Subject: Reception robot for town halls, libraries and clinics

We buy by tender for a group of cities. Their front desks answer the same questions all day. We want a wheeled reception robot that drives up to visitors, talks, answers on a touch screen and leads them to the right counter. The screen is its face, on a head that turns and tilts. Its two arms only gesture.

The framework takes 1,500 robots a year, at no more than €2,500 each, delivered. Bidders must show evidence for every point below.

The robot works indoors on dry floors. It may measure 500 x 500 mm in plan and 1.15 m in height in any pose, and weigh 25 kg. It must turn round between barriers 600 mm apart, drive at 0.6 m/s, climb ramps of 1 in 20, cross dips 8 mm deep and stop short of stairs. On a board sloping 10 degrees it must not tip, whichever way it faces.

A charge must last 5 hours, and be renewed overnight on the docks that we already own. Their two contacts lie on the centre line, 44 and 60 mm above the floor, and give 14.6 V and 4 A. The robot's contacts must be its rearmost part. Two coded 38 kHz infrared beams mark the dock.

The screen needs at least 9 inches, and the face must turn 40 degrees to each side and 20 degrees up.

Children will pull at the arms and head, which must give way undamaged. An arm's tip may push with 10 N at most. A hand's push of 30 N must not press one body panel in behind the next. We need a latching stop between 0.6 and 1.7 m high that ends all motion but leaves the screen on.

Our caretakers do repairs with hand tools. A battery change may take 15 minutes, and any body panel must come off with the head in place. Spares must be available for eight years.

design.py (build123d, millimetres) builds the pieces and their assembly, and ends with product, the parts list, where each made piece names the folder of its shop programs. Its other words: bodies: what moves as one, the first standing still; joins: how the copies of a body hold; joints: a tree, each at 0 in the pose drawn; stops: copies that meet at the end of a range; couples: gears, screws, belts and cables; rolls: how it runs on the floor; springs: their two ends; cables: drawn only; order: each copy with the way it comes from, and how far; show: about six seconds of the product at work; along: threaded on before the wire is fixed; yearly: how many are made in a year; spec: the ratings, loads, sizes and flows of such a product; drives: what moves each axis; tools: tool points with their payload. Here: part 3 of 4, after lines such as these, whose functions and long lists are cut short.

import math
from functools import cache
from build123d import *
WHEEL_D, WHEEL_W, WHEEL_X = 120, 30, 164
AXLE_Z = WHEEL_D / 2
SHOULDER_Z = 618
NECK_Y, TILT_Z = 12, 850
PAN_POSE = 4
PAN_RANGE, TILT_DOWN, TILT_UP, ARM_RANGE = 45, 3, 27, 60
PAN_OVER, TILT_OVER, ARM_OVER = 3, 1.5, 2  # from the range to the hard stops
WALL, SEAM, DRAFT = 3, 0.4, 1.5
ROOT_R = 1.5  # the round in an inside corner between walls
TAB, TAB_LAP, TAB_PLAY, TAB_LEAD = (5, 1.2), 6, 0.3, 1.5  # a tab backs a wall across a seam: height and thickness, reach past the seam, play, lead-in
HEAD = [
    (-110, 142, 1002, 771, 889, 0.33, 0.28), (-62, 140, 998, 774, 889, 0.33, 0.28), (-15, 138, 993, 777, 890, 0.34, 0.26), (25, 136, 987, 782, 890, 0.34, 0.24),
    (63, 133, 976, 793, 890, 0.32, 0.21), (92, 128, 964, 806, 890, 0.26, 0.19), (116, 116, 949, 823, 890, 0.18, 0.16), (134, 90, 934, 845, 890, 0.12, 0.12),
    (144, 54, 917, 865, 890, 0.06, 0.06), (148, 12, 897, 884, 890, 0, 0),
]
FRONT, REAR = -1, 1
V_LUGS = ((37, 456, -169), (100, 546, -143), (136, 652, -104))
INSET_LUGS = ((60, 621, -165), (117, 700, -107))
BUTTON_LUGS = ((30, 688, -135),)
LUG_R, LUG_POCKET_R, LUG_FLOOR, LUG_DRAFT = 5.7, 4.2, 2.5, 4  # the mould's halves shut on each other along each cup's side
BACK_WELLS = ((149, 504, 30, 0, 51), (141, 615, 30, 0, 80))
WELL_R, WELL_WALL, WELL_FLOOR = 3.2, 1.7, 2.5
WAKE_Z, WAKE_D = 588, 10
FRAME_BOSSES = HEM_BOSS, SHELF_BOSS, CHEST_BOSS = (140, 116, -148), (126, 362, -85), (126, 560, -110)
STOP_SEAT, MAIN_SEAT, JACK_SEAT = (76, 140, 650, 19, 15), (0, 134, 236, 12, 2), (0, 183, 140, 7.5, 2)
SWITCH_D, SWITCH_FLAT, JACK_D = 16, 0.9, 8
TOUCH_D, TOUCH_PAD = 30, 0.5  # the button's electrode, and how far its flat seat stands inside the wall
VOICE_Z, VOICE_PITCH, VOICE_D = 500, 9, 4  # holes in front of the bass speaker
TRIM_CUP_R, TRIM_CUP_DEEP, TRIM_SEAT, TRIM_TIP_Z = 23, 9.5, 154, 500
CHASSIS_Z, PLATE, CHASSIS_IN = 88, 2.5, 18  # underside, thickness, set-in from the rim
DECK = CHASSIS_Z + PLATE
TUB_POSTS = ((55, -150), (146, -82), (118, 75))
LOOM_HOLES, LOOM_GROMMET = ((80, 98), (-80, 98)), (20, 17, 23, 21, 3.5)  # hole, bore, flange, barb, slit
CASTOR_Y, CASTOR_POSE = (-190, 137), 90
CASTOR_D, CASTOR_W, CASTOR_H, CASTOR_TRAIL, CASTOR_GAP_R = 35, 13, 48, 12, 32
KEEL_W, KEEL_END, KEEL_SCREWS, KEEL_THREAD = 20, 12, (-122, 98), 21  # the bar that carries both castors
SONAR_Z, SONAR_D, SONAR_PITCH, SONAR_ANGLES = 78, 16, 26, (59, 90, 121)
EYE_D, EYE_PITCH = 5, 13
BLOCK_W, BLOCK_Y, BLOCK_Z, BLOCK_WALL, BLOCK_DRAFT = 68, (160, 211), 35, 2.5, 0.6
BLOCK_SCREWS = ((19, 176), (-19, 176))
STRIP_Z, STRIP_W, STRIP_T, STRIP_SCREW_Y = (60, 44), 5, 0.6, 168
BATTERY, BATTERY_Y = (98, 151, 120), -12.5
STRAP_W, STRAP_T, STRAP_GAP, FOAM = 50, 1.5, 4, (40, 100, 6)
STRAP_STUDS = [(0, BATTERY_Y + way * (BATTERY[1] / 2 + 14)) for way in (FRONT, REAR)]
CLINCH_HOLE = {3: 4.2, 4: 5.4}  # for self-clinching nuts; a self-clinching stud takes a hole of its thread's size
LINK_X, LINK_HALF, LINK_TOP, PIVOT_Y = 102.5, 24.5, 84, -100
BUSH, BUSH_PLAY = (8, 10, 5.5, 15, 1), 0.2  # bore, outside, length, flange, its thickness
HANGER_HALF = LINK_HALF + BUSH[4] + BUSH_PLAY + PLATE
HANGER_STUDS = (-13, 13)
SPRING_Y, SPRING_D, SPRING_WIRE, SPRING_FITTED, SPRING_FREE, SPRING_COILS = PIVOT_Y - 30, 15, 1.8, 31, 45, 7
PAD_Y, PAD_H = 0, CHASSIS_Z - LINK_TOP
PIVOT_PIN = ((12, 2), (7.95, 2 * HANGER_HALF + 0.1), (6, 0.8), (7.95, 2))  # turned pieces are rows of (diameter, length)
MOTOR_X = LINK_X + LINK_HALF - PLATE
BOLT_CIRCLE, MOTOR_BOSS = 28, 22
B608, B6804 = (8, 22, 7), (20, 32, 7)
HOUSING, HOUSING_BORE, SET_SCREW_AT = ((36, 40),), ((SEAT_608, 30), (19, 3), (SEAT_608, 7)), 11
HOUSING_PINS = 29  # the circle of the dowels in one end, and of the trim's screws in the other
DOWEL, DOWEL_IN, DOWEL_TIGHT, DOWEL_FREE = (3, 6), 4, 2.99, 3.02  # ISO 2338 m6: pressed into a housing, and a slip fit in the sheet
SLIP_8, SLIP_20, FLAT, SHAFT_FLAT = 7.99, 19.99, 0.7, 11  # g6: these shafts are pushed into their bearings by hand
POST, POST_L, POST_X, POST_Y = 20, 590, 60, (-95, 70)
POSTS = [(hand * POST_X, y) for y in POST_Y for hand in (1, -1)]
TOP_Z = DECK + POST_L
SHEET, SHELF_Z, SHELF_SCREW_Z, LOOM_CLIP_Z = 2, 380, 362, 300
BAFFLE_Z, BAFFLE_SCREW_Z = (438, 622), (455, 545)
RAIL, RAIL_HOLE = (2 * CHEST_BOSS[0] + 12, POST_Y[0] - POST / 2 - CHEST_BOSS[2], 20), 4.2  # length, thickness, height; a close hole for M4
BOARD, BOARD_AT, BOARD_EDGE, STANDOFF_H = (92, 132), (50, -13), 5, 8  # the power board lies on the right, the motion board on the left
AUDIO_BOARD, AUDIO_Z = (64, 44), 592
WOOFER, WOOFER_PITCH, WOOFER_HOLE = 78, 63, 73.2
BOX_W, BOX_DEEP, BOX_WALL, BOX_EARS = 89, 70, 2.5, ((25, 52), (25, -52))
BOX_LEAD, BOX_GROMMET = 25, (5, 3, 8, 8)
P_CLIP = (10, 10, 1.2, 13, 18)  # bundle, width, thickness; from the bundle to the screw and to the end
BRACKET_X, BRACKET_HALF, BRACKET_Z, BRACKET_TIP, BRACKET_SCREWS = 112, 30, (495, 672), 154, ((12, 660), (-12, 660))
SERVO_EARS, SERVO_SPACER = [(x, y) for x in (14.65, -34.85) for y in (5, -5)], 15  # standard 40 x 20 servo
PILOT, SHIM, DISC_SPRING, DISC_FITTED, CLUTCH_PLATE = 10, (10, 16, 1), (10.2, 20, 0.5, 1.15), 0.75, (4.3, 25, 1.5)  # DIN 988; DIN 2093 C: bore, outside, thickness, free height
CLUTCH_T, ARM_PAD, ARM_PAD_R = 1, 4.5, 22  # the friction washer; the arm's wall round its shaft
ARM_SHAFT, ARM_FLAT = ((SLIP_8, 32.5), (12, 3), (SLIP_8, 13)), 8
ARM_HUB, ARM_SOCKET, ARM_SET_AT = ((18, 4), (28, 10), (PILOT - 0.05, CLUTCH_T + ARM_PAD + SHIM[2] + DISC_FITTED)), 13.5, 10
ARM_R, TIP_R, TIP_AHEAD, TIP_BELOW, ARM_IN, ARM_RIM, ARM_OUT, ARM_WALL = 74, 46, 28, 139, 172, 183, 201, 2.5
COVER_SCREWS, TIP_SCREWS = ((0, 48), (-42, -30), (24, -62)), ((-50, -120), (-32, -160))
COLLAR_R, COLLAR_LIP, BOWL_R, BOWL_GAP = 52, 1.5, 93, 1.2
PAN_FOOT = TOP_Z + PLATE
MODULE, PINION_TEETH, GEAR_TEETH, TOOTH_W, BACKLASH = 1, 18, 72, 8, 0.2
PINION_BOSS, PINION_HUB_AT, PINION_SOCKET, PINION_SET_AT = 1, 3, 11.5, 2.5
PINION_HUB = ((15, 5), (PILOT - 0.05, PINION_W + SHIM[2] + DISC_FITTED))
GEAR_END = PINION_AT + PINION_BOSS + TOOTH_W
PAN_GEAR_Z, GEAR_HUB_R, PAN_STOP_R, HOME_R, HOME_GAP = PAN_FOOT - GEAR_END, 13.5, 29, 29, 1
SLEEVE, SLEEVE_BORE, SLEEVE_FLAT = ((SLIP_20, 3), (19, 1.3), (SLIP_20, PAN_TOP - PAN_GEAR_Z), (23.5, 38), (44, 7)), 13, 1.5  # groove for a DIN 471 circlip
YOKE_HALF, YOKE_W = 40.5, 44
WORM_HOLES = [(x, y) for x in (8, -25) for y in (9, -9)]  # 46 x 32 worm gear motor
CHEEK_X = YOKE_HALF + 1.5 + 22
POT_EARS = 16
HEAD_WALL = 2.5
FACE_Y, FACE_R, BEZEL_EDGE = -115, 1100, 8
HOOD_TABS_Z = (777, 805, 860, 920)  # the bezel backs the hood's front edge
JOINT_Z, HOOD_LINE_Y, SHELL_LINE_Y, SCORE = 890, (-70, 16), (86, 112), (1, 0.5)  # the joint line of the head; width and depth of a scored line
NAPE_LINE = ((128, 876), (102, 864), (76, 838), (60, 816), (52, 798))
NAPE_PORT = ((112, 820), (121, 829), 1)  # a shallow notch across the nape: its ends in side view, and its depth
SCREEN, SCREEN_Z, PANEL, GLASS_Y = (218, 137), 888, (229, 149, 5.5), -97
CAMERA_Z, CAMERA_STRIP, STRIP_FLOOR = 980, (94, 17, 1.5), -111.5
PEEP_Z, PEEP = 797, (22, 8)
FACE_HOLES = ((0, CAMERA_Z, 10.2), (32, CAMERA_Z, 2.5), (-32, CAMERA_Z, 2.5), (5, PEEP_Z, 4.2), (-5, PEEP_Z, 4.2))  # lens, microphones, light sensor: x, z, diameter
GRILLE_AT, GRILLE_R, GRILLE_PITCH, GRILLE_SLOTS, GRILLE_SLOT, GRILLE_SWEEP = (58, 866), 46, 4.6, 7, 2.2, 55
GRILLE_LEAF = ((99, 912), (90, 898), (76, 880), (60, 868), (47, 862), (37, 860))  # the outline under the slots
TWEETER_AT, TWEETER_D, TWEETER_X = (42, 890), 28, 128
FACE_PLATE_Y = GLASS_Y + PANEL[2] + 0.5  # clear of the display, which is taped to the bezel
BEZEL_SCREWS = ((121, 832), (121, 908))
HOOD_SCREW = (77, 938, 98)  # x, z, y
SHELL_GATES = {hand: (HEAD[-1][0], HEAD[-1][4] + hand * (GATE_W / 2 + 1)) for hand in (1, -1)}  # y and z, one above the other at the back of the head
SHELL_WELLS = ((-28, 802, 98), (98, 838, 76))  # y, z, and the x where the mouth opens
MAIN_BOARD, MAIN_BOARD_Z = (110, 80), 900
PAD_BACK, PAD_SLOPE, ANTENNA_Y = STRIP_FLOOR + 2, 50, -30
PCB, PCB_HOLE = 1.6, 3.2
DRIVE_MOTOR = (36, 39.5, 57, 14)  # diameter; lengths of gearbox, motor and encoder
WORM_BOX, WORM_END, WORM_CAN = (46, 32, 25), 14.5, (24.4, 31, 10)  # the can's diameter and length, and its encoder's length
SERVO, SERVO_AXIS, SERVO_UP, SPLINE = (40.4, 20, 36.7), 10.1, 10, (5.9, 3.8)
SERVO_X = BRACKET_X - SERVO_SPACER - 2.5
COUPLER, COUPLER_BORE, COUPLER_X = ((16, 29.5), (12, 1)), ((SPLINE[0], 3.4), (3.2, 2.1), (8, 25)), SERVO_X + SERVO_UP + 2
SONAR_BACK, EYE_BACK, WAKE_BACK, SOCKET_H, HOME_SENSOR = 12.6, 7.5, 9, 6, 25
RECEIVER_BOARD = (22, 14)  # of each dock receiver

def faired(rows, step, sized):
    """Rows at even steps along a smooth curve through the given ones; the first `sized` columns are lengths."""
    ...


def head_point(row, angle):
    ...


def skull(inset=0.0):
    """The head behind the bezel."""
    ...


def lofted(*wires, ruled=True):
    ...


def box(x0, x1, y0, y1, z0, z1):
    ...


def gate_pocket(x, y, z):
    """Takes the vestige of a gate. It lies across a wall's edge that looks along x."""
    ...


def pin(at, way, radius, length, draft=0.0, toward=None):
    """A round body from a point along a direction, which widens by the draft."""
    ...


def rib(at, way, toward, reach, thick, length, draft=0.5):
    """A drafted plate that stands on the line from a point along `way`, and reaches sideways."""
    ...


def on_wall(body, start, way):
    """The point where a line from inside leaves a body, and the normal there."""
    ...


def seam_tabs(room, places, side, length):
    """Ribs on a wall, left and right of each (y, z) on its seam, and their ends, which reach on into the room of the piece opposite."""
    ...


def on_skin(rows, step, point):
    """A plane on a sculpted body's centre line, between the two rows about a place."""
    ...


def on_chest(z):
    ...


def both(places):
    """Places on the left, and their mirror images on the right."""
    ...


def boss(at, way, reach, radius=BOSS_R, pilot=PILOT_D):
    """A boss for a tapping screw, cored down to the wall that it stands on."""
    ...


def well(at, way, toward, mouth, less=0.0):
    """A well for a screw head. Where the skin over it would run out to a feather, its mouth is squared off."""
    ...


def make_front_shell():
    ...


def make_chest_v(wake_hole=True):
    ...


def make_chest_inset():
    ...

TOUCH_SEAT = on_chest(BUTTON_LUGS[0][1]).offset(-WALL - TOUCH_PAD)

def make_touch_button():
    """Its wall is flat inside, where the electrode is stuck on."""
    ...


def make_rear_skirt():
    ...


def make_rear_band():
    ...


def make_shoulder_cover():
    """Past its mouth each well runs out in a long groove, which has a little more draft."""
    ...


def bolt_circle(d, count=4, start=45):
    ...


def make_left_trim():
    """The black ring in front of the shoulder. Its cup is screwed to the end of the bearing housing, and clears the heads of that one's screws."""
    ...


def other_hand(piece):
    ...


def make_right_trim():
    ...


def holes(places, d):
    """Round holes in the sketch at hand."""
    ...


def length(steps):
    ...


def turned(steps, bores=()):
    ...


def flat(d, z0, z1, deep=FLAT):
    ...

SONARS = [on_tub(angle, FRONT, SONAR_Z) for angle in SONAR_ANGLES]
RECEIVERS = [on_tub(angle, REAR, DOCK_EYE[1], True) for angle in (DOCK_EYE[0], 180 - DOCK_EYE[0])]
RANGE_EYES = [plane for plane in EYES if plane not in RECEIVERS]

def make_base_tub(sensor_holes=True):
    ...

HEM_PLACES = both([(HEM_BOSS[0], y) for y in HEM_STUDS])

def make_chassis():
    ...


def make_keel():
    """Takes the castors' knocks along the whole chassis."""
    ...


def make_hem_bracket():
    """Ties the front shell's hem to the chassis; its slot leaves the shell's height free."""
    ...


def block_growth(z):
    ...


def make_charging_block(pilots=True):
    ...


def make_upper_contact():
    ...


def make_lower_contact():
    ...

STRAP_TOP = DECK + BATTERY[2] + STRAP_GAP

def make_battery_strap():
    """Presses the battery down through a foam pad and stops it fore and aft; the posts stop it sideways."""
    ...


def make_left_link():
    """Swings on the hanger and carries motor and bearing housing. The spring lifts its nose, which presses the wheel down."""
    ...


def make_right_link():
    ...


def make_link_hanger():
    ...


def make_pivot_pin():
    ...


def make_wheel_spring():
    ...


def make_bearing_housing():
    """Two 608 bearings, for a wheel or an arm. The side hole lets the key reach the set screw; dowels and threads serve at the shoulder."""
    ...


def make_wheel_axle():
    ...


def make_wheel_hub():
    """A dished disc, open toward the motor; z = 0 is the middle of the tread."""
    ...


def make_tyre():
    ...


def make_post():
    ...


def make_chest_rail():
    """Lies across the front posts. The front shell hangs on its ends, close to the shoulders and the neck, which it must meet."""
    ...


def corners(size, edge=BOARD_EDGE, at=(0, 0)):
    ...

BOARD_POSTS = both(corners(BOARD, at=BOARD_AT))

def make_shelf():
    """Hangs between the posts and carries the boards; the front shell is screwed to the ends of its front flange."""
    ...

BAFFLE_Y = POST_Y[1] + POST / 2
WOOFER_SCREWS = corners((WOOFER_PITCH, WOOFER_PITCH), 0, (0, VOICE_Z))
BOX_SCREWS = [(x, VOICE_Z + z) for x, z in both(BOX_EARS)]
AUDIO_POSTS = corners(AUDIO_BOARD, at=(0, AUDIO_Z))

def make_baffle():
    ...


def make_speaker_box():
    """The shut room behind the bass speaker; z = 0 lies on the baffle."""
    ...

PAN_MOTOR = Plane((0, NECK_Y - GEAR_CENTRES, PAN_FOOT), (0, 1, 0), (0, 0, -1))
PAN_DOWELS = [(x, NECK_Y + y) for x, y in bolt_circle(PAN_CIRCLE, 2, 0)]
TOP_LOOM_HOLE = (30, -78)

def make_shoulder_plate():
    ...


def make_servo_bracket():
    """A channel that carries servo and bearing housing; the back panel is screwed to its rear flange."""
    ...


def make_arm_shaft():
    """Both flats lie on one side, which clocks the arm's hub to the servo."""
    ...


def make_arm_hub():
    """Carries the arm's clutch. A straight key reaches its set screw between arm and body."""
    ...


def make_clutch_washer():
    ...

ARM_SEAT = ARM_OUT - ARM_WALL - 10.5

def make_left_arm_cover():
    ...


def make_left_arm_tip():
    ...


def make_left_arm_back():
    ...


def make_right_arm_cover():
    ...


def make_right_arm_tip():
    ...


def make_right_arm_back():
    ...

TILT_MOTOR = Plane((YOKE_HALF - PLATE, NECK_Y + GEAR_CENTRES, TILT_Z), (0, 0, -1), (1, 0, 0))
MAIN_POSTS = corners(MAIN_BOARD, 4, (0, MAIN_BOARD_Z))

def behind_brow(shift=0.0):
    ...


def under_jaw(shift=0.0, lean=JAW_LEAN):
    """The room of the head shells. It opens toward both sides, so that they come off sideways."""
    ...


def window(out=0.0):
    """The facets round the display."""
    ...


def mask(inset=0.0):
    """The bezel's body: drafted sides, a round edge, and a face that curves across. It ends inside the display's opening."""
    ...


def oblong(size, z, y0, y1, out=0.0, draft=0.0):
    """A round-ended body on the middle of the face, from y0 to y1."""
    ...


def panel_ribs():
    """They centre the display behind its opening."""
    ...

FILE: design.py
def make_bezel():
    # The pad behind the camera strip slopes into the wall, and runs into the facet below it without a groove
    pads = [oblong(CAMERA_STRIP, CAMERA_Z - 1.5, PAD_BACK, FACE_Y + 1, 2.2, PAD_SLOPE), oblong(PEEP, PEEP_Z, PAD_BACK, FACE_Y - 1, 2.5, 2)]
    on_brow = [(on_wall(behind_brow(), (0, 0, z), (0, -1, 0))[0].Y, z) for z in HOOD_TABS_Z]
    tabs, tab_ends = seam_tabs(skull(HEAD_WALL + TAB_PLAY), on_brow, FRONT, 55)
    with BuildPart() as room:
        add(mask(HEAD_WALL))
        add(window(HEAD_WALL), mode=Mode.SUBTRACT)
        fillet(room.edges(Select.NEW), ROOT_R)
    with BuildPart() as bezel:
        add(mask())
        add(behind_brow(-SEAM / 2).cut(*tab_ends), mode=Mode.SUBTRACT)
        add(room.part.cut(*pads, *panel_ribs(), *tabs), mode=Mode.SUBTRACT)
        add([boss((x, FACE_PLATE_Y, z), (0, -1, 0), 13) for x, z in both(BEZEL_SCREWS)])
        add(window(), mode=Mode.SUBTRACT)
        with BuildSketch(Plane.XZ.offset(-GLASS_Y)):
            with Locations((0, SCREEN_Z)):
                RectangleRounded(*SCREEN, 1.5)
        extrude(amount=1.5, mode=Mode.SUBTRACT)
        add([oblong(CAMERA_STRIP, CAMERA_Z, STRIP_FLOOR, FACE_Y - 1, 0.2, 2), oblong(PEEP, PEEP_Z, STRIP_FLOOR, FACE_Y - 1, 0.2, 2)], mode=Mode.SUBTRACT)
        add([pin((x, STRIP_FLOOR - 1, z), (0, 1, 0), d / 2, 4) for x, z, d in FACE_HOLES], mode=Mode.SUBTRACT)
    return bezel.part


def pane(size, openings):
    with BuildPart() as sheet:
        with BuildSketch():
            SlotOverall(*size[:2])
            for x, d in openings:
                holes([(x, 0)], d)
        extrude(amount=CAMERA_STRIP[2])
    return sheet.part


def make_camera_strip():
    return pane(CAMERA_STRIP, [(x, d) for x, z, d in FACE_HOLES if z == CAMERA_Z])


def make_sensor_window():
    return pane(PEEP, [(x, d) for x, z, d in FACE_HOLES if z == PEEP_Z])


def joint_line(hand, span):
    return box(hand * 100, hand * 150, *span, JOINT_Z - SCORE[0] / 2, JOINT_Z + SCORE[0] / 2)


def make_hood():
    with BuildPart() as hood:
        add(skull())
        add(behind_brow(SEAM / 2).cut(under_jaw(SEAM / 2)), mode=Mode.INTERSECT)
        add(skull(HEAD_WALL).cut(*[boss((x, y, z), (0, 1, 0), 45) for x, z, y in both([HOOD_SCREW])]), mode=Mode.SUBTRACT)
        add([joint_line(hand, HOOD_LINE_Y).cut(skull(SCORE[1])) for hand in (1, -1)], mode=Mode.SUBTRACT)
    return hood.part


def grille():
    """Curved slots, side by side under the hood's edge."""
    (y, z), sweep = GRILLE_AT, math.radians(GRILLE_SWEEP)
    with BuildPart() as slots:
        with BuildSketch(Plane.YZ.offset(110)):
            for k in range(GRILLE_SLOTS):
                r = GRILLE_R - k * GRILLE_PITCH
                knee = Vector(y - r * math.sin(sweep), z + r * math.cos(sweep))
                with BuildLine() as line:
                    Line((y + 37 - 3.2 * k, z + r), (y, z + r))
                    RadiusArc((y, z + r), knee, -r)
                    Line(knee, knee - Vector(math.cos(sweep), math.sin(sweep)) * ((knee.Y - z + 4) / math.sin(sweep)))
                    offset(amount=GRILLE_SLOT / 2)
                make_face()
        extrude(amount=35)
    return slots.part


def curved_line(points):
    """A scored line that slants across the head shell, in side view."""
    with BuildPart() as line:
        with BuildSketch(Plane.YZ.offset(40)):
            with BuildLine():
                upper, lower = Spline(*points), Spline(*[(y + 0.8, z - 0.8) for y, z in points])
                Line(upper @ 0, lower @ 0)
                Line(upper @ 1, lower @ 1)
            make_face()
        extrude(amount=100)
    return line.part


def nape_port():
    """It grows away from the middle, as draft."""
    *ends, deep = NAPE_PORT
    a, b = (Vector(0, *p) for p in ends)
    plane, half = Plane((a + b) / 2, b - a, (1, 0, 0)), (b - a).length / 2
    return lofted(*[Wire.make_polygon([plane.from_local_coords((u * (half + g), v, x)) for u, v in ((-1, deep + g), (1, deep + g), (1, -10), (-1, -10))])
                    for x, g in ((0, 0), (60, 60 * math.tan(math.radians(1))))])


def bowl(inset=0.0):
    return Solid.make_sphere(BOWL_R - inset, Plane((0, NECK_Y, TILT_Z), (0, 0, 1), (1, 0, 0)))

def neck_slot(grow=0.0):
    """The way of the pan sleeve through the bowl. Its round ends are the tilt's hard stops."""
    half_swing, middle = math.radians((TILT_UP + TILT_DOWN) / 2 + TILT_OVER), math.radians((TILT_UP - TILT_DOWN) / 2)
    ray = Vector(0, math.sin(middle), -math.cos(middle))
    with BuildPart() as slot:
        for far in (60, 110):
            with BuildSketch(Plane(Vector(0, NECK_Y, TILT_Z) + ray * far, ray.cross(Vector(1, 0, 0)), ray)):
                SlotCenterToCenter(2 * far * math.tan(half_swing), SLEEVE[3][0] + 2 * (1.2 + grow))
        loft()
    return slot.part


def toward_skin(y):
    return 0, 0.9 * (y > 0), -1


def shell_wells(less=0.0):
    seat_x = CHEEK_X + SHEET
    return [well((seat_x, y, z), (1, 0, 0), toward_skin(y), mouth - seat_x, less) for y, z, mouth in SHELL_WELLS]


def tweeter_room():
    return pin((TWEETER_X, *TWEETER_AT), (-1, 0, 0), TWEETER_D / 2 + 0.1, 5, 1).fuse(pin((TWEETER_X + 12, *TWEETER_AT), (-1, 0, 0), TWEETER_D / 2 - 2, 13, 1))


@cache
def head_half():
    """Half of the head's underside, with half of the bowl and a speaker grille."""
    tubes = [pin((CHEEK_X + SHEET, y, z), (1, 0, 0), WELL_R + WELL_WALL, 75, 0.6) for y, z, _ in SHELL_WELLS]
    tubes += [rib((mouth - WELL_WALL, y, z), (1, 0, 0), toward_skin(y), 16, 2 * (WELL_R + WELL_WALL) + 1, 50, 0.6) for y, z, mouth in SHELL_WELLS]  # wall in the wells' mouths
    ring = pin((TWEETER_X - 3, *TWEETER_AT), (1, 0, 0), TWEETER_D / 2 + 1.8, 16, 1).cut(tweeter_room())
    with BuildPart() as shell:
        add(skull())
        add(bowl())
        add(under_jaw(-SEAM / 2) & box(SEAM / 4, 190, -200, 250, 600, 1100), mode=Mode.INTERSECT)
        add(skull(HEAD_WALL).fuse(bowl(HEAD_WALL)).cut(*tubes, ring), mode=Mode.SUBTRACT)
        add([neck_slot(), *shell_wells()], mode=Mode.SUBTRACT)
        add(grille().cut(skull(1.2).cut(pin((TWEETER_X + 1, *TWEETER_AT), (1, 0, 0), TWEETER_D / 2 - 3, 20))), mode=Mode.SUBTRACT)  # open in front of the speaker only
        add([line.cut(skull(SCORE[1])) for line in (curved_line(NAPE_LINE), curved_line(GRILLE_LEAF), joint_line(1, SHELL_LINE_Y))], mode=Mode.SUBTRACT)
        add(nape_port(), mode=Mode.SUBTRACT)
    return shell.part


def pocketed_half(gate):
    with BuildPart() as shell:
        add(head_half())
        add(gate_pocket(SEAM / 4, *gate), mode=Mode.SUBTRACT)
    return shell.part


def make_left_head_shell():
    return pocketed_half(SHELL_GATES[-1])


def make_right_head_shell():
    return other_hand(pocketed_half(SHELL_GATES[1]))


# ================================================================ circuit boards
def bare_board(size):
    with BuildPart() as board:
        with BuildSketch():
            RectangleRounded(*size, 2)
            holes(corners(size), PCB_HOLE)
        extrude(amount=PCB)
    return board.part


def make_power_board():
    return bare_board(BOARD)


def make_motion_board():
    return bare_board(BOARD)


def make_audio_board():
    return bare_board(AUDIO_BOARD)


# ================================================================ standard parts
UP, DOWN = (Align.CENTER, Align.CENTER, Align.MIN), (Align.CENTER, Align.CENTER, Align.MAX)
HEADS = {"ISO4762": {3: (5.5, 3, 2.5), 4: (7, 4, 3), 5: (8.5, 5, 4), 8: (13, 8, 6)}, "ISO7380": {3: (5.7, 1.65, 2), 4: (7.6, 2.2, 2.5), 5: (9.5, 2.75, 3)},
         "TAPPING": {2.2: (4.2, 1.8, 0), 2.9: (5.5, 2.4, 0), 3.5: (6.6, 2.9, 0)}, "ISO4026": {3: (3, 0, 1.5), 4: (4, 0, 2)}}  # diameter, height, key


@cache
def screw(kind, d, long):
    across, high, key = HEADS[kind][d]
    point = [(0.1 * d, -long), (d / 2, 0.8 * d - long)] if kind == "TAPPING" else [(0.38 * d, -long), (d / 2, 0.12 * d - long)]
    crown = {"ISO4762": [(0.5, 0), (0.5, 0.9), (0.45, 1)], "ISO7380": [(0.5, 0), (0.5, 0.15), (0.45, 0.4), (0.2, 1)], "TAPPING": [(0.5, 0), (0.5, 0.55), (0.33, 1)], "ISO4026": []}[kind]
    with BuildPart() as part:
        with BuildSketch(Plane.XZ):
            Polygon((0, -long), *point, (d / 2, 0), *[(r * across, h * high) for r, h in crown], (0, high), align=None)
        revolve(axis=Axis.Z)
        with BuildSketch(Plane.XY.offset(high)):
            if key:
                RegularPolygon(key / 2, 6, major_radius=False)
            else:
                Rectangle(d, d / 4)
                Rectangle(d / 4, d)
        extrude(amount=-0.55 * (high or key), mode=Mode.SUBTRACT)
    return part.part


@cache
def ring(bore, outside, high, *more):
    """A washer, spacer or bearing ring on z = 0; further (outside, from, to) steps add a flange or a shank."""
    with BuildPart() as part:
        for d, z0, z1 in ((outside, 0, high), *more):
            with BuildSketch(Plane.XY.offset(z0)):
                Circle(d / 2)
                if bore:
                    holes([(0, 0)], bore)
            extrude(amount=z1 - z0)
    return part.part


@cache
def nut(d, flats, high):
    with BuildPart() as part:
        with BuildSketch():
            RegularPolygon(flats / 2, 6, major_radius=False)
            holes([(0, 0)], d)
        extrude(amount=high)
    return part.part


@cache
def lock_nut(d):
    """ISO 10511, with its nylon ring."""
    flats, high, over_all = {3: (5.5, 2.4, 4), 4: (7, 3.2, 5), 5: (8, 4.7, 6.2)}[d]
    with BuildPart() as part:
        add([nut(d, flats, high), ring(d, 0.9 * flats, over_all)])
    return part.part


def clinch_nut(d):
    return ring(d, *{3: (6.3, 1.5), 4: (7.9, 2)}[d], (CLINCH_HOLE[d], -0.9, 0))


def grommet(hole, bore, flange, lip, slit=0):
    """In a wall of 2.5 mm that lies on z = 0. The lower lip goes through the hole."""
    with BuildPart() as part:
        with BuildSketch(Plane.XZ):
            half = [(bore, -2), (hole - 0.4, -2), (lip, -0.5), (lip, 0), (hole, 0), (hole, PLATE), (flange, PLATE), (flange, PLATE + 1.5), (bore, PLATE + 1.5)]
            Polygon(*[(d / 2, z) for d, z in half], align=None)
        revolve(axis=Axis.Z)
        if slit:
            Box(slit, flange, 4 * PLATE, align=(Align.CENTER, Align.MAX, Align.CENTER), mode=Mode.SUBTRACT)
    return part.part


def make_disc_spring():
    """At its free height; the outer edge stands on z = 0."""
    bore, outside, t, high = DISC_SPRING
    with BuildPart() as disc:
        with BuildSketch(Plane.XZ):
            Polygon((outside / 2, 0), (outside / 2, t), (bore / 2, high), (bore / 2, high - t), align=None)
        revolve(axis=Axis.Z)
    return disc.part


def make_p_clip():
    """Drawn shut; its screw stands on the origin, and the bundle runs along y."""
    d, wide, t, reach, end = P_CLIP
    with BuildPart() as clip:
        with BuildSketch(Plane.XZ):
            with Locations((-reach, 0)):
                Rectangle(end, 2 * t, align=(Align.MIN, Align.MIN))
            with Locations((-reach, d / 2 + t)):
                Circle(d / 2 + t)
                Circle(d / 2, mode=Mode.SUBTRACT)
        extrude(amount=wide / 2, both=True)
        Cylinder(2.2, 6 * t, mode=Mode.SUBTRACT)
    return clip.part


def make_foam_pad():
    with BuildPart() as pad:
        Box(*FOAM, align=DOWN)
    return pad.part


def inner_ring(size):
    return ring(size[0], {B608: 12.5, B6804: 23.8}[size], size[2])


def outer_ring(size, *flange):
    return ring({B608: 13, B6804: 24.3}[size], size[1], size[2], *flange)


def make_e_clip():
    with BuildPart() as clip:
        with BuildSketch():
            Circle(6)
            holes([(0, 0)], PIVOT_PIN[2][0])
            Rectangle(12, 5.3, align=(Align.MIN, Align.CENTER), mode=Mode.SUBTRACT)
        extrude(amount=0.7)
    return clip.part


def make_circlip():
    """DIN 471, 20 x 1.2."""
    inner, back, lug, gap, eye = SLEEVE[1][0] / 2, 2.6, 4, 3.6, 2
    across = (gap + lug) / 2
    with BuildPart() as clip:
        with BuildSketch() as outline:
            with Locations((0, 0.2 * back)):
                Circle(inner + 0.8 * back)
            with Locations(*both([(across, -0.6 * inner)])):
                Rectangle(lug, inner + lug, align=(Align.CENTER, Align.MAX))
            Circle(inner + lug, mode=Mode.INTERSECT)
            holes([(0, 0)], 2 * inner)
            Rectangle(gap, inner + 2 * lug, align=(Align.CENTER, Align.MAX), mode=Mode.SUBTRACT)
            fillet(outline.vertices(), 0.15 * back)
            holes(both([(across, -math.sqrt((inner + lug - eye) ** 2 - across**2))]), eye)
        extrude(amount=1.2)
    return clip.part


def make_rubber_pad():
    with BuildPart() as pad:
        Cone(5.05, 6, PAD_H, align=DOWN)
    return pad.part


# ================================================================ bought units
def socket(at, wide=10, way=(0, 0, -1), along=(1, 0, 0)):
    """A keyed socket for a crimped plug, its mouth along `way`."""
    plane = Plane(at, along, way)
    with BuildPart() as body:
        with BuildSketch(plane):
            Rectangle(wide, 4.5)
        extrude(amount=SOCKET_H)
        with BuildSketch(plane.offset(SOCKET_H)):
            Rectangle(wide - 1.4, 3.1)
            Rectangle(2, 3, align=(Align.CENTER, Align.MIN))
        extrude(amount=-1, mode=Mode.SUBTRACT)
    return body.part


def d_shaft(d, z0, z1, deep, long):
    with BuildPart() as shaft:
        add(pin((0, 0, z0), (0, 0, 1), d / 2, z1 - z0))
        chamfer(shaft.edges().group_by(Axis.Z)[-1], 0.4)
        add(flat(d, z1 - long, z1, deep), mode=Mode.SUBTRACT)
    return shaft.part


DRIVE_TAIL = sum(DRIVE_MOTOR[1:]) - DRIVE_MOTOR[3] / 2


def make_wheel_motor():
    d, gearbox, can, encoder = DRIVE_MOTOR
    with BuildPart() as motor:
        add(turned(((d - 4, encoder), (d - 0.2, can), (d, gearbox), (MOTOR_BOSS, PLATE))).moved(Pos(0, 0, -gearbox - can - encoder)))
        add(socket((0, d / 2 - 4, -DRIVE_TAIL), 13, (0, 1, 0)))
        with Locations(*bolt_circle(BOLT_CIRCLE)):
            Cylinder(1.5, 8.5, align=DOWN, mode=Mode.SUBTRACT)
        Cylinder(4.1, 14, mode=Mode.SUBTRACT)
    return motor.part


def make_wheel_motor_shaft():
    return d_shaft(8, -7, 20, 1, 15)


WORM_TAIL = (WORM_END - WORM_BOX[0] - WORM_CAN[1] - WORM_CAN[2], 0, -WORM_BOX[2] / 2)
WORM_SOCKET = Vector(WORM_TAIL) + (WORM_CAN[2] / 2, WORM_CAN[0] / 2 - 1.5, 0)


def make_worm_motor():
    with BuildPart() as motor:
        with BuildSketch():
            with Locations((WORM_END - WORM_BOX[0] / 2, 0)):
                RectangleRounded(*WORM_BOX[:2], 3)
        extrude(amount=-WORM_BOX[2])
        Cylinder(5, 0.8, align=UP)
        add([pin(WORM_TAIL, (1, 0, 0), WORM_CAN[0] / 2 - 1, WORM_CAN[2]), pin(Vector(WORM_TAIL) + (WORM_CAN[2], 0, 0), (1, 0, 0), WORM_CAN[0] / 2, WORM_CAN[1])])
        add(socket(WORM_SOCKET, 9, (0, 1, 0)))
        with Locations(*WORM_HOLES):
            Cylinder(1.5, 5, align=DOWN, mode=Mode.SUBTRACT)
        Cylinder(3.05, 2 * WORM_BOX[2], mode=Mode.SUBTRACT)
    return motor.part


def make_worm_motor_shaft():
    return d_shaft(6, -WORM_BOX[2], 14, 0.5, 11)


def make_servo():
    long, wide, high = SERVO
    with BuildPart() as case:
        with BuildSketch(Plane.XY.offset(SERVO_UP)):
            with Locations((SERVO_AXIS - long / 2, 0)):
                RectangleRounded(long, wide, 1)
        extrude(amount=-high)
        with BuildSketch():
            with Locations((SERVO_AXIS - long / 2, 0)):
                RectangleRounded(54.5, wide, 1.6)
            holes(SERVO_EARS, 4.4)
        extrude(amount=2.5)
        with Locations((0, 0, SERVO_UP)):
            Cylinder(6.5, 1.6, align=UP)
            Cylinder(SPLINE[0] / 2 + 0.05, 4, mode=Mode.SUBTRACT)
    return case.part


SPLINE_TOP = SERVO_UP + 1.6 + SPLINE[1]


def make_servo_output():
    with BuildPart() as output:
        with Locations((0, 0, SPLINE_TOP)):
            Cylinder(SPLINE[0] / 2, SPLINE_TOP - SERVO_UP + 2, align=DOWN)
            Cylinder(1.5, 4.8, align=DOWN, mode=Mode.SUBTRACT)
    return output.part


ARM_HOUSING_X = BRACKET_X + SHEET
COUPLER_SET_AT = ARM_HOUSING_X + SET_SCREW_AT - COUPLER_X


def make_coupler():
    with BuildPart() as coupler:
        add(turned(COUPLER, COUPLER_BORE))
        add(pin((0, 0, COUPLER_SET_AT), (1, 0, 0), 2, 10), mode=Mode.SUBTRACT)
    return coupler.part


CASTOR_AXLE = (CASTOR_TRAIL, 0, CASTOR_D / 2 - CASTOR_H)


def make_castor_head():
    with BuildPart() as head:
        add(turned(((13, 2), (10, 2.4), (30, 4), (8, 15))).moved(Pos(0, 0, -8.4)))
    return head.part


def make_castor_fork():
    top, t, (x, _, z), inner = -4.2, 2, CASTOR_AXLE, CASTOR_W / 2 + 1
    with BuildPart() as fork:
        with BuildSketch(Plane.XY.offset(top)):
            Circle(15)
            holes([(0, 0)], 10.2)
        extrude(amount=-t)
        for y in (-inner, inner + t):
            with BuildSketch(Plane.XZ.offset(-y)):
                Polygon((-11, top - t), (x - 4, z - 3), (x + 4, z - 3), (x + 5, z + 5), (11, top - t), align=None)
                with Locations((x, z)):
                    Circle(5.2)
            extrude(amount=t)
        add([pin((x, -inner, z), (0, 1, 0), 2.5, 2 * inner), *[pin((x, way * (inner + t), z), (0, way, 0), 3.5, 1.5) for way in (1, -1)]])
    return fork.part


def make_castor_wheel():
    with BuildPart() as wheel:
        with BuildSketch(Plane.XZ) as section:
            r, half = CASTOR_D / 2, CASTOR_W / 2
            side = [(2.55, half + 0.8), (5, half + 0.8), (5, half - 2), (r - 5, half - 2), (r - 5, half), (r, half)]
            Polygon(*side, *[(u, -v) for u, v in side[::-1]], align=None)
            fillet(section.vertices().group_by(Axis.X)[-1], 2.5)
        revolve(axis=Axis.Z)
    return wheel.part


BATTERY_LEAD = (-37, BATTERY_Y + BATTERY[1] / 2 - 24, DECK + BATTERY[2])


def make_battery():
    with BuildPart() as battery:
        with BuildSketch(Plane.XY.offset(DECK)):
            with Locations((0, BATTERY_Y)):
                RectangleRounded(*BATTERY[:2], 4)
        extrude(amount=BATTERY[2])
        add(socket(BATTERY_LEAD, 16, (0, 0, 1), (0, 1, 0)))
    return battery.part


def on_board(size, back, places, d, front, dish=0.0):
    """Round sensing elements that stand on a small board, with its socket behind; z = 0 is the outside of the wall."""
    with BuildPart() as module:
        with Locations((0, 0, -back)):
            Box(*size, PCB, align=DOWN)
            with Locations(*places):
                Cylinder(d / 2, back + front, align=UP)
        with Locations(*[(x, y, front) for x, y in places]):
            Cone(d / 4, d / 2 - dish / 2, dish, align=DOWN, mode=Mode.SUBTRACT)
        add(socket((0, 0, -back - PCB), min(size[0] - 4, 10)))
    return module.part


def pair(pitch):
    return [(pitch / 2, 0), (-pitch / 2, 0)]


def make_sonar():
    return on_board((45, 18), SONAR_BACK, pair(SONAR_PITCH), SONAR_D, -0.9, 2.5)


def make_infrared_eye():
    return on_board((22, 10), EYE_BACK, pair(EYE_PITCH), EYE_D, -0.5, 0.5)


def make_dock_receiver():
    """It reads the dock's two coded beams, along which the robot backs onto the contacts."""
    return on_board(RECEIVER_BOARD, EYE_BACK, pair(EYE_PITCH), EYE_D, -0.5, 0.5)


def make_wake_sensor():
    with BuildPart() as sensor:
        add(on_board((14, 14), WAKE_BACK, [(0, 0)], WAKE_D, 0.5, 0.5))
        Sphere(WAKE_D / 2 - 0.5)  # the lens
    return sensor.part


def make_camera():
    return on_board((30, 12), 2 + CAMERA_STRIP[2], [(0, 0)], FACE_HOLES[0][2] - 0.2, -0.2, 1.5)


def make_light_sensor():
    return on_board((20, 9), 2 + CAMERA_STRIP[2], pair(2 * FACE_HOLES[3][0]), FACE_HOLES[3][2] - 0.2, -0.2, 0.5)


def make_touch_sensor():
    """Its electrode is the face at z = 0."""
    with BuildPart() as sensor:
        Cylinder(TOUCH_D / 2, PCB, align=UP)
        add(socket((0, 0, PCB), 8, (0, 0, 1)))
    return sensor.part


def make_display():
    with BuildPart() as display:
        Box(*PANEL, align=UP)
    return display.part


def make_antenna():
    with BuildPart() as antenna:
        Box(30, 10, 0.4, align=DOWN)
    return antenna.part


# Sockets of the main board, from its middle; +x is to the robot's right
MAIN_PLUGS = {"supply": (-10, -33), "serial": (3, -33), "line": (16, -33), "light": (36, -33), "display": (-32, -33), "camera": (0, 33), "left microphone": (-22, 33),
              "right microphone": (22, 33), "antenna": (-38, 33), "left speaker": (-44, 10), "right speaker": (44, 10)}


def make_main_board():
    with BuildPart() as board:
        with BuildSketch():
            RectangleRounded(*MAIN_BOARD, 2)
            holes(corners(MAIN_BOARD, 4), PCB_HOLE)
        extrude(amount=PCB)
        with Locations((0, 0, PCB)):
            with GridLocations(5, 0, 7, 1):
                Box(1.5, 32, 10, align=UP)  # the processor's heat sink
            Box(32, 32, 3, align=UP)
        add([socket((x, y, PCB), 9, (0, 0, 1)) for x, y in MAIN_PLUGS.values()])
    return board.part


def make_woofer():
    with BuildPart() as woofer:
        with BuildSketch():
            RectangleRounded(WOOFER, WOOFER, 10)
            holes(corners((WOOFER_PITCH, WOOFER_PITCH), 0), 4)
        extrude(amount=1)
        with BuildSketch(Plane.XZ):
            Polygon((0, -34), (25, -34), (25, -20), (36.4, -2), (36.4, 3), (34, 3), (10, -10), (0, -7), align=None)
        revolve(axis=Axis.Z)
        add(Solid.make_cone(10, 34, 13, Plane((0, 0, -10))), mode=Mode.SUBTRACT)
    return woofer.part


def make_tweeter():
    with BuildPart() as tweeter:
        with BuildSketch(Plane.XZ):
            Polygon((0, -5), (6.75, -5), (6.75, -3.1), (11.4, -3.1), (11.7, -1.1), (TWEETER_D / 2, -1.1), (TWEETER_D / 2, 0), (TWEETER_D / 2 - 2, 0), (5, -2), (0, -1), align=None)
        revolve(axis=Axis.Z)
    return tweeter.part


def panel_switch(collar, deep):
    """A switch with an M16 x 1 barrel, which the body behind it follows through the hole."""
    with BuildPart() as body:
        add(turned(((SWITCH_D - 1, deep - 10), (SWITCH_D, 10), collar)).moved(Pos(0, 0, -deep)))
        with Locations(*[(x, 0, -deep) for x in (4, -4)]):
            Box(0.5, 2.8, 6, align=DOWN)
    return body.part


def make_main_switch():
    with BuildPart() as switch:
        add(panel_switch((18, 2), 26))
        Cylinder(6, 2.3, align=UP)
    return switch.part


def make_stop_switch():
    with BuildPart() as switch:
        add(panel_switch((20, 5), 28))
        Cylinder(6.6, 5, align=UP, mode=Mode.SUBTRACT)
        add(flat(SWITCH_D, -28, 0, SWITCH_FLAT), mode=Mode.SUBTRACT)
    return switch.part


def make_stop_button():
    with BuildPart() as button:
        with Locations((0, 0, 13)):
            Cylinder(15, 14, align=UP)
        fillet(button.edges().group_by(Axis.Z)[-1], 7)
        with Locations((0, 0, 13)):
            Cylinder(6.5, 9, align=DOWN)
    return button.part


def make_charge_jack():
    with BuildPart() as jack:
        add(ring(0, 10, 2, (JACK_D, -8, 0), (6.5, -13, -8)))
        Cylinder(2.85, 18, mode=Mode.SUBTRACT)
        with Locations((0, 0, -9)):
            Cylinder(1.05, 10, align=UP)
    return jack.part


POT_IN, POT_BODY, POT_COLLAR = 3.5, (24, 8), (16, 7)
POT_SET_AT = POT_IN + POT_BODY[1] + 4


def make_potentiometer():
    """Sits round the tilt shaft and stands on two threaded feet; z = 0 is the cheek."""
    with BuildPart() as pot:
        with BuildSketch(Plane.XY.offset(POT_IN)):
            Circle(POT_BODY[0] / 2)
            SlotCenterToCenter(2 * POT_EARS, 7)
            holes([(0, 0)], 12.1)
        extrude(amount=POT_BODY[1])
        with Locations(*pair(2 * POT_EARS)):
            Cylinder(3.5, POT_IN, align=UP)
            Cylinder(1.5, 7, align=UP, mode=Mode.SUBTRACT)
        add(socket((0, 11, POT_IN + POT_BODY[1] / 2), 8, (0, 1, 0)))
    return pot.part


def make_potentiometer_rotor():
    """Slides over the shaft; a set screw in its collar holds the zero."""
    with BuildPart() as rotor:
        add(Pos(0, 0, POT_IN) * turned(((12, POT_BODY[1] + 0.5), POT_COLLAR), ((8.04, POT_BODY[1] + 0.5 + POT_COLLAR[1]),)))
        add(pin((0, 0, POT_SET_AT), (1, 0, 0), 2, POT_COLLAR[0]), mode=Mode.SUBTRACT)
    return rotor.part


# ================================================================ assembly
HANDS = (1, -1)
X, Y, Z = Vector(1, 0, 0), Vector(0, 1, 0), Vector(0, 0, 1)
PAN = Pos(0, NECK_Y, 0) * Rot(0, 0, PAN_POSE) * Pos(0, -NECK_Y, 0)
PINION_POSE = Rot(0, 0, (PAN_POSE * GEAR_TEETH + 8.5 * 360) / PINION_TEETH)
PIN_X = HANGER_HALF + PIVOT_PIN[0][1]
HOUSING_X, HOUSING_L = MOTOR_X + PLATE, length(HOUSING)
BEARINGS_AT = (HOUSING_BORE[0][1] - B608[2], HOUSING_L - B608[2])
SPRING_TOP = DECK + SPRING_FITTED
STOP_AT, MAIN_AT, JACK_AT = (Vector(seat[:3]) for seat in (STOP_SEAT, MAIN_SEAT, JACK_SEAT))
BOARD_Z, MAIN_Y = SHELF_Z + STANDOFF_H, FACE_PLATE_Y + STANDOFF_H
ARM_SHAFT_X = ARM_HOUSING_X + HOUSING_L - ARM_SHAFT[0][1]
ARM_HUB_X = ARM_SHAFT_X + length(ARM_SHAFT[:2])


def on(at, way, x=None):
    """A place whose z points along `way`."""
    return (Plane(at, x, way) if x is not None else Plane(at, z_dir=way)).location


def on_axle(hand, x, y=0.0, z=0.0):
    return on((hand * x, y, AXLE_Z + z), X * hand, Z * -hand)


def on_shoulder(hand, x, y=0.0, z=0.0, across=Y):
    return on((hand * x, y, SHOULDER_Z + z), X * hand, across)


def on_servo_ear(hand, x, ear):
    return on((hand * x, ear[1], SHOULDER_Z + ear[0]), X * -hand, Y)


def on_tilt(hand, x, y=NECK_Y, z=TILT_Z, way=1):
    return PAN * on((hand * x, y, z), X * hand * way, Z)


def on_face(x, y, z, way=-1):
    return PAN * on((x, y, z), Y * way, X * -way)


def on_castor(y):
    return Pos(0, y, CASTOR_H) * Rot(0, 0, CASTOR_POSE)


WAKE = on(on_chest(WAKE_Z).origin, -Y, X)
ANTENNA = PAN * on_skin(faired(HEAD, 16, 4), ANTENNA_Y, lambda row: head_point(row, 90)).offset(-HEAD_WALL - 0.15).location
POWER_BOARD, MOTION_BOARD = (Pos(hand * BOARD_AT[0], BOARD_AT[1], BOARD_Z) for hand in (-1, 1))
AUDIO, MAIN = on((0, BAFFLE_Y + STANDOFF_H, AUDIO_Z), Y, -X), on_face(0, MAIN_Y, MAIN_BOARD_Z, 1)
POT = on_tilt(-1, YOKE_HALF - PLATE, way=-1)
TOUCH = on(TOUCH_SEAT.origin, -TOUCH_SEAT.z_dir, X)
CAMERA, LIGHT_SENSOR = (on_face(0, STRIP_FLOOR - CAMERA_STRIP[2], z) for z in (CAMERA_Z, PEEP_Z))
CONTACT_SCREWS = [on((hand * (BLOCK_W / 2 + block_growth(z - STRIP_W / 2) + STRIP_T), STRIP_SCREW_Y, z), X * hand) for z in STRIP_Z for hand in HANDS]
PINIONS = (PAN_MOTOR.location * PINION_POSE, PAN * TILT_MOTOR.location)
CLUTCHES = [*[on_shoulder(hand, ARM_HUB_X + length(ARM_HUB)) for hand in HANDS], *[place * Pos(0, 0, PINION_HUB_AT + length(PINION_HUB)) for place in PINIONS]]  # the ends of the pilots
TILT_WEB_X, HOME_TIP = YOKE_HALF - PLATE + GEAR_END - TOOTH_W, PAN_GEAR_Z + TOOTH_W + HEADS["TAPPING"][2.9][1] + HOME_GAP
P_CLIPS = [on((hand * POST_X, y + POST / 2, z), Y, X * hand * way) for hand, y, z, way in ((1, POST_Y[1], LOOM_CLIP_Z, -1), (-1, POST_Y[1], LOOM_CLIP_Z, -1), (1, POST_Y[0], BAFFLE_SCREW_Z[1], 1))]
HANGER_PLACES, BRACKET_PLACES = both([(LINK_X + x, PIVOT_Y) for x in HANGER_STUDS]), [(hand, y, z) for hand in HANDS for y, z in BRACKET_SCREWS]
DOWELS = [*[on_shoulder(hand, ARM_HOUSING_X, y, z) for hand in HANDS for y, z in bolt_circle(HOUSING_PINS, 2, 0)], *[Pos(x, y, PAN_FOOT) for x, y in PAN_DOWELS]]
TAPPING, M3X6, M3X8, M4X8 = screw("TAPPING", 2.9, 9.5), screw("ISO7380", 3, 6), screw("ISO7380", 3, 8), screw("ISO7380", 4, 8)

if __name__ == "__main__":
    assembly = Compound(children=[
        Location() * make_chassis(),  # Chassis-1
        *[Pos(x, y, DECK) * clinch_nut(4) for x, y in both(TUB_POSTS)],  # Tub nut
        *[Pos(*at) * grommet(*LOOM_GROMMET) for at in [*[(x, y, CHASSIS_Z) for x, y in LOOM_HOLES], (*TOP_LOOM_HOLE, TOP_Z)]],  # Loom grommet
        Location() * make_base_tub(),  # Base tub-1
        *[on((x, y, CHASSIS_Z - LUG_FLOOR), -Z) * M4X8 for x, y in both(TUB_POSTS)],  # Tub screw
        *[plane.location * make_sonar() for plane in SONARS],  # Sonar
        *[plane.location * make_infrared_eye() for plane in RANGE_EYES],  # Infrared eye
        *[plane.location * make_dock_receiver() for plane in RECEIVERS],  # Dock receiver
        Location() * make_charging_block(),  # Charging block-1
        *[Pos(x, y, DECK) * TAPPING for x, y in BLOCK_SCREWS],  # Block screw
        Location() * make_upper_contact(),  # Upper contact-1
        Location() * make_lower_contact(),  # Lower contact-1
        *[place * screw("TAPPING", 2.2, 6.5) for place in CONTACT_SCREWS],  # Contact screw
        Location() * make_battery(),  # Battery-1
        Location() * make_battery_strap(),  # Battery strap-1
        Pos(0, BATTERY_Y, STRAP_TOP) * make_foam_pad(),  # Foam pad-1
        *[Pos(x, y, CHASSIS_Z) * ring(0, 4, 12) for x, y in STRAP_STUDS],  # Strap stud
        *[Pos(x, y, DECK + STRAP_T) * lock_nut(4) for x, y in STRAP_STUDS],  # Strap nut
        *[Pos(hand * HEM_BOSS[0], 0, 0) * make_hem_bracket() for hand in HANDS],  # Hem bracket
        *[Pos(x, y, CHASSIS_Z) * ring(0, 4, 12) for x, y in HEM_PLACES],  # Hem stud
        *[Pos(x, y, DECK + SHEET) * lock_nut(4) for x, y in HEM_PLACES],  # Hem nut
        Location() * make_keel(),  # Keel-1
        *[Pos(0, y, DECK) * screw("ISO4762", 8, 20) for y in CASTOR_Y + KEEL_SCREWS],  # Keel screw
        *[on_castor(y) * make_castor_head() for y in CASTOR_Y],  # Castor head
        *[on_castor(y) * make_castor_fork() for y in CASTOR_Y],  # Castor fork
        *[on_castor(y) * on(CASTOR_AXLE, Y) * make_castor_wheel() for y in CASTOR_Y],  # Castor wheel
        *[Pos(hand * LINK_X, 0, 0) * make_link_hanger() for hand in HANDS],  # Link hanger
        *[Pos(x, y, CHASSIS_Z - PLATE) * ring(0, 4, 12) for x, y in HANGER_PLACES],  # Hanger stud
        *[Pos(x, y, DECK) * lock_nut(4) for x, y in HANGER_PLACES],  # Hanger nut
        Location() * make_left_link(),  # Left link-1
        Location() * make_right_link(),  # Right link-1
        *[on((hand * (LINK_X + way * LINK_HALF), PIVOT_Y, AXLE_Z), X * hand * way) * ring(BUSH[0], BUSH[3], BUSH[4], (BUSH[1], BUSH[4] - BUSH[2], 0)) for hand in HANDS for way in HANDS],  # Link bush
        *[on((hand * (LINK_X + PIN_X), PIVOT_Y, AXLE_Z), X * -hand) * make_pivot_pin() for hand in HANDS],  # Pivot pin
        *[on((hand * (LINK_X + PIN_X - length(PIVOT_PIN[:2]) - 0.05), PIVOT_Y, AXLE_Z), X * -hand, Z) * make_e_clip() for hand in HANDS],  # Pivot clip
        *[on((hand * LINK_X, PAD_Y, LINK_TOP), -Z) * make_rubber_pad() for hand in HANDS],  # Rubber pad
        *[Pos(hand * LINK_X, SPRING_Y, DECK) * make_wheel_spring() for hand in HANDS],  # Wheel spring
        *[Pos(hand * LINK_X, SPRING_Y, SPRING_TOP) * ring(5.3, 15, 1) for hand in HANDS],  # Spring washer
        *[Pos(hand * LINK_X, SPRING_Y, SPRING_TOP + 1) * screw("ISO4762", 5, 50) for hand in HANDS],  # Spring bolt
        *[on((hand * LINK_X, SPRING_Y, LINK_TOP - PLATE), -Z) * nut(5, 8, 4.7) for hand in HANDS],  # Spring nut
        *[on_axle(hand, MOTOR_X) * make_wheel_motor() for hand in HANDS],  # Wheel motor
        *[on_axle(hand, MOTOR_X) * make_wheel_motor_shaft() for hand in HANDS],  # Wheel motor shaft

        *[place * make_bearing_housing() for place in [*[on_axle(hand, HOUSING_X) for hand in HANDS], *[on_shoulder(hand, ARM_HOUSING_X) for hand in HANDS]]],  # Bearing housing
        *[on_axle(hand, HOUSING_X + HOUSING_L, y, z) * screw("ISO4762", 3, 50) for hand in HANDS for y, z in bolt_circle(BOLT_CIRCLE)],  # Motor screw
        *[at(hand, x + z) * outer_ring(B608) for at, x in ((on_axle, HOUSING_X), (on_shoulder, ARM_HOUSING_X)) for hand in HANDS for z in BEARINGS_AT],  # Bearing outer ring
        *[at(hand, x + z) * inner_ring(B608) for at, x in ((on_axle, HOUSING_X), (on_shoulder, ARM_HOUSING_X)) for hand in HANDS for z in BEARINGS_AT],  # Bearing inner ring
        *[at(hand, x + HOUSING_BORE[0][1]) * ring(8.1, 12, HOUSING_BORE[1][1]) for at, x in ((on_axle, HOUSING_X), (on_shoulder, ARM_HOUSING_X)) for hand in HANDS],  # Bearing spacer
        *[on_axle(hand, HOUSING_X + 0.5) * make_wheel_axle() for hand in HANDS],  # Wheel axle
        *[on_axle(hand, HOUSING_X + SET_SCREW_AT) * on((8, 0, 0), X) * screw("ISO4026", 4, 5) for hand in HANDS],  # Axle set screw
        *[on_axle(hand, WHEEL_X) * make_wheel_hub() for hand in HANDS],  # Wheel hub
        *[on_axle(hand, WHEEL_X) * make_tyre() for hand in HANDS],  # Tyre
        *[on_axle(hand, WHEEL_X + WHEEL_W / 2) * ring(4.3, 12, 1) for hand in HANDS],  # Wheel washer
        *[on_axle(hand, WHEEL_X + WHEEL_W / 2 + 1) * screw("ISO7380", 4, 10) for hand in HANDS],  # Wheel screw
        *[Pos(x, y, DECK) * make_post() for x, y in POSTS],  # Post
        *[place * screw("ISO7380", 5, 16) for z, way in ((CHASSIS_Z, -Z), (PAN_FOOT, Z)) for place in [on((x, y, z), way) for x, y in POSTS]],  # Post screw
        Location() * make_shelf(),  # Shelf-1
        *[on((x, y + math.copysign(POST / 2, y), SHELF_SCREW_Z), Y * y) * screw("ISO7380", 4, 25) for x, y in POSTS],  # Shelf screw
        *[on((x, y - math.copysign(POST / 2 + SHEET, y), SHELF_SCREW_Z), Y * -y) * clinch_nut(4) for x, y in POSTS],  # Shelf nut
        Location() * make_chest_rail(),  # Chest rail-1
        *[on((hand * POST_X, CHEST_BOSS[2], CHEST_BOSS[1]), -Y) * screw("ISO7380", 4, 12) for hand in HANDS],  # Rail screw
        *[place * make_p_clip() for place in P_CLIPS],  # Loom clip
        *[place * Pos(0, 0, 2 * P_CLIP[2]) * screw("ISO7380", 4, 10) for place in P_CLIPS],  # Clip screw
        *[place * ring(3, 4.2, STANDOFF_H) for place in [*[Pos(x, y, SHELF_Z) for x, y in BOARD_POSTS], *[on((x, BAFFLE_Y, z), Y) for x, z in AUDIO_POSTS], *[on_face(x, FACE_PLATE_Y, z, 1) for x, z in MAIN_POSTS]]],  # Standoff
        *[board * Pos(x, y, PCB) * M3X6 for board, places in ((MOTION_BOARD, corners(BOARD)), (POWER_BOARD, corners(BOARD)), (AUDIO, corners(AUDIO_BOARD)), (MAIN, corners(MAIN_BOARD, 4))) for x, y in places],  # Board screw
        POWER_BOARD * make_power_board(),  # Power board-1
        MOTION_BOARD * make_motion_board(),  # Motion board-1
        AUDIO * make_audio_board(),  # Audio board-1
        Location() * make_baffle(),  # Baffle-1
        *[on((x, BAFFLE_Y + SHEET, z), Y) * screw("ISO7380", 4, 10) for x, z in both([(POST_X, z) for z in BAFFLE_SCREW_Z])],  # Baffle screw
        *[on((x, y, z), way) * clinch_nut(3) for places, y, way in ((WOOFER_SCREWS, BAFFLE_Y, -Y), (BOX_SCREWS, BAFFLE_Y + SHEET, Y)) for x, z in places],  # Baffle nut
        on((0, BAFFLE_Y + SHEET, VOICE_Z), Y, X) * make_woofer(),  # Woofer-1
        *[on((x, BAFFLE_Y + SHEET + 1, z), Y) * M3X6 for x, z in WOOFER_SCREWS],  # Woofer screw
        on((0, BAFFLE_Y, VOICE_Z), -Y, X) * make_speaker_box(),  # Speaker box-1
        *[on((x, BAFFLE_Y - BOX_WALL, z), -Y) * M3X8 for x, z in BOX_SCREWS],  # Box screw
        on((0, BAFFLE_Y - BOX_DEEP, VOICE_Z + BOX_LEAD), Y) * grommet(*BOX_GROMMET),  # Box grommet-1
        Location() * make_shoulder_plate(),  # Shoulder plate-1
        *[Rot(0, 0, turn) * make_servo_bracket() for turn in (0, 180)],  # Servo bracket
        *[on((hand * ARM_HOUSING_X, y, z), X * hand) * M4X8 for hand, y, z in BRACKET_PLACES],  # Bracket screw
        *[on((hand * (BRACKET_X - PLATE), y, z), X * -hand) * clinch_nut(4) for hand, y, z in BRACKET_PLACES],  # Bracket nut
        *[on((hand * BRACKET_X, y, SHOULDER_Z + z), X * -hand) * clinch_nut(3) for hand in HANDS for y, z in bolt_circle(BOLT_CIRCLE)],  # Shoulder nut
        *[on((x, y - SHEET, z), -Y) * clinch_nut(3) for x, z, y, *_ in both(BACK_WELLS)],  # Panel nut
        *[on_shoulder(hand, SERVO_X, across=Z) * make_servo() for hand in HANDS],  # Servo
        *[on_shoulder(hand, SERVO_X, across=Z) * make_servo_output() for hand in HANDS],  # Servo output
        *[on_shoulder(hand, BRACKET_X - SERVO_SPACER, y, z) * ring(3.2, 6, SERVO_SPACER) for hand in HANDS for z, y in SERVO_EARS],  # Servo spacer
        *[on_servo_ear(hand, ARM_HOUSING_X, ear) * ring(0, 3, 25) for hand in HANDS for ear in SERVO_EARS],  # Servo stud
        *[on_servo_ear(hand, SERVO_X, ear) * ring(3.2, 7, 0.5) for hand in HANDS for ear in SERVO_EARS],  # Servo washer
        *[on_servo_ear(hand, SERVO_X - 0.5, ear) * lock_nut(3) for hand in HANDS for ear in SERVO_EARS],  # Servo nut
        *[on_shoulder(hand, COUPLER_X) * make_coupler() for hand in HANDS],  # Coupler
        *[on_shoulder(hand, COUPLER_X + length(COUPLER_BORE[:2])) * M3X6 for hand in HANDS],  # Coupler screw
        *[on_shoulder(hand, ARM_HOUSING_X + SET_SCREW_AT) * on((SLIP_8 / 2 - FLAT + 5, 0, 0), X) * screw("ISO4026", 4, 5) for hand in HANDS],  # Coupler set screw
        *[on_shoulder(hand, ARM_HOUSING_X + HOUSING_L, y, z) * screw("ISO4762", 3, 45) for hand in HANDS for y, z in bolt_circle(BOLT_CIRCLE)],  # Shoulder screw
        *[place * Pos(0, 0, DOWEL_IN - DOWEL[1]) * ring(0, *DOWEL) for place in DOWELS],  # Dowel
        Location() * make_left_trim(),  # Left trim-1
        Location() * make_right_trim(),  # Right trim-1
        *[on_shoulder(hand, TRIM_SEAT + LUG_FLOOR, y, z) * M3X8 for hand in HANDS for y, z in bolt_circle(HOUSING_PINS, 2, 90)],  # Trim screw
        *[on_shoulder(hand, ARM_SHAFT_X) * make_arm_shaft() for hand in HANDS],  # Arm shaft
        *[on_shoulder(hand, ARM_HUB_X) * make_arm_hub() for hand in HANDS],  # Arm hub
        *[on_shoulder(hand, ARM_HUB_X + ARM_SET_AT) * on((SLIP_8 / 2 - FLAT + 10, 0, 0), X) * screw("ISO4026", 4, 10) for hand in HANDS],  # Arm set screw
        *[on_shoulder(hand, ARM_IN - CLUTCH_T) * make_clutch_washer() for hand in HANDS],  # Clutch washer
        *[place * Pos(0, 0, -DISC_FITTED - SHIM[2]) * ring(*SHIM) for place in CLUTCHES],  # Clutch shim
        *[place * Rot(180, 0, 0) * make_disc_spring() for place in CLUTCHES],  # Clutch spring
        *[place * ring(*CLUTCH_PLATE) for place in CLUTCHES],  # Clutch plate
        *[place * Pos(0, 0, CLUTCH_PLATE[2]) * M4X8 for place in CLUTCHES[:2]],  # Arm clutch screw
        *[place * Pos(0, 0, CLUTCH_PLATE[2]) * screw("ISO7380", 4, 6) for place in CLUTCHES[2:]],  # Pinion clutch screw
        Pos(0, 0, SHOULDER_Z) * make_left_arm_back(),  # Left arm back-1
        Pos(0, 0, SHOULDER_Z) * make_left_arm_cover(),  # Left arm cover-1
        Pos(0, 0, SHOULDER_Z) * make_left_arm_tip(),  # Left arm tip-1
        Pos(0, 0, SHOULDER_Z) * make_right_arm_back(),  # Right arm back-1
        Pos(0, 0, SHOULDER_Z) * make_right_arm_cover(),  # Right arm cover-1
        Pos(0, 0, SHOULDER_Z) * make_right_arm_tip(),  # Right arm tip-1
        *[on((hand * (ARM_SEAT - WELL_FLOOR), y, SHOULDER_Z + z), X * -hand) * TAPPING for hand in HANDS for y, z in COVER_SCREWS + TIP_SCREWS],  # Arm screw
        Location() * make_front_shell(),  # Front shell-1
        Location() * make_chest_v(),  # Chest V-1
        Location() * make_chest_inset(),  # Chest inset-1
        Location() * make_touch_button(),  # Touch button-1
        TOUCH * make_touch_sensor(),  # Touch sensor-1
        WAKE * make_wake_sensor(),  # Wake sensor-1
        *[on((x, y + LUG_FLOOR, z), Y) * TAPPING for x, z, y in both(BUTTON_LUGS)],  # Button screw
        *[on((x, y + LUG_FLOOR, z), Y) * TAPPING for x, z, y in both(INSET_LUGS) + both(V_LUGS)],  # Chest screw
        *[on((x, y + t, z), Y) * screw("TAPPING", 3.5, 16) for place, t in zip(FRAME_BOSSES, (SHEET, SHEET, RAIL[1])) for x, z, y in both([place])],  # Front screw
        Location() * make_rear_band(),  # Rear band-1
        Location() * make_shoulder_cover(),  # Shoulder cover-1
        Location() * make_rear_skirt(),  # Rear skirt-1
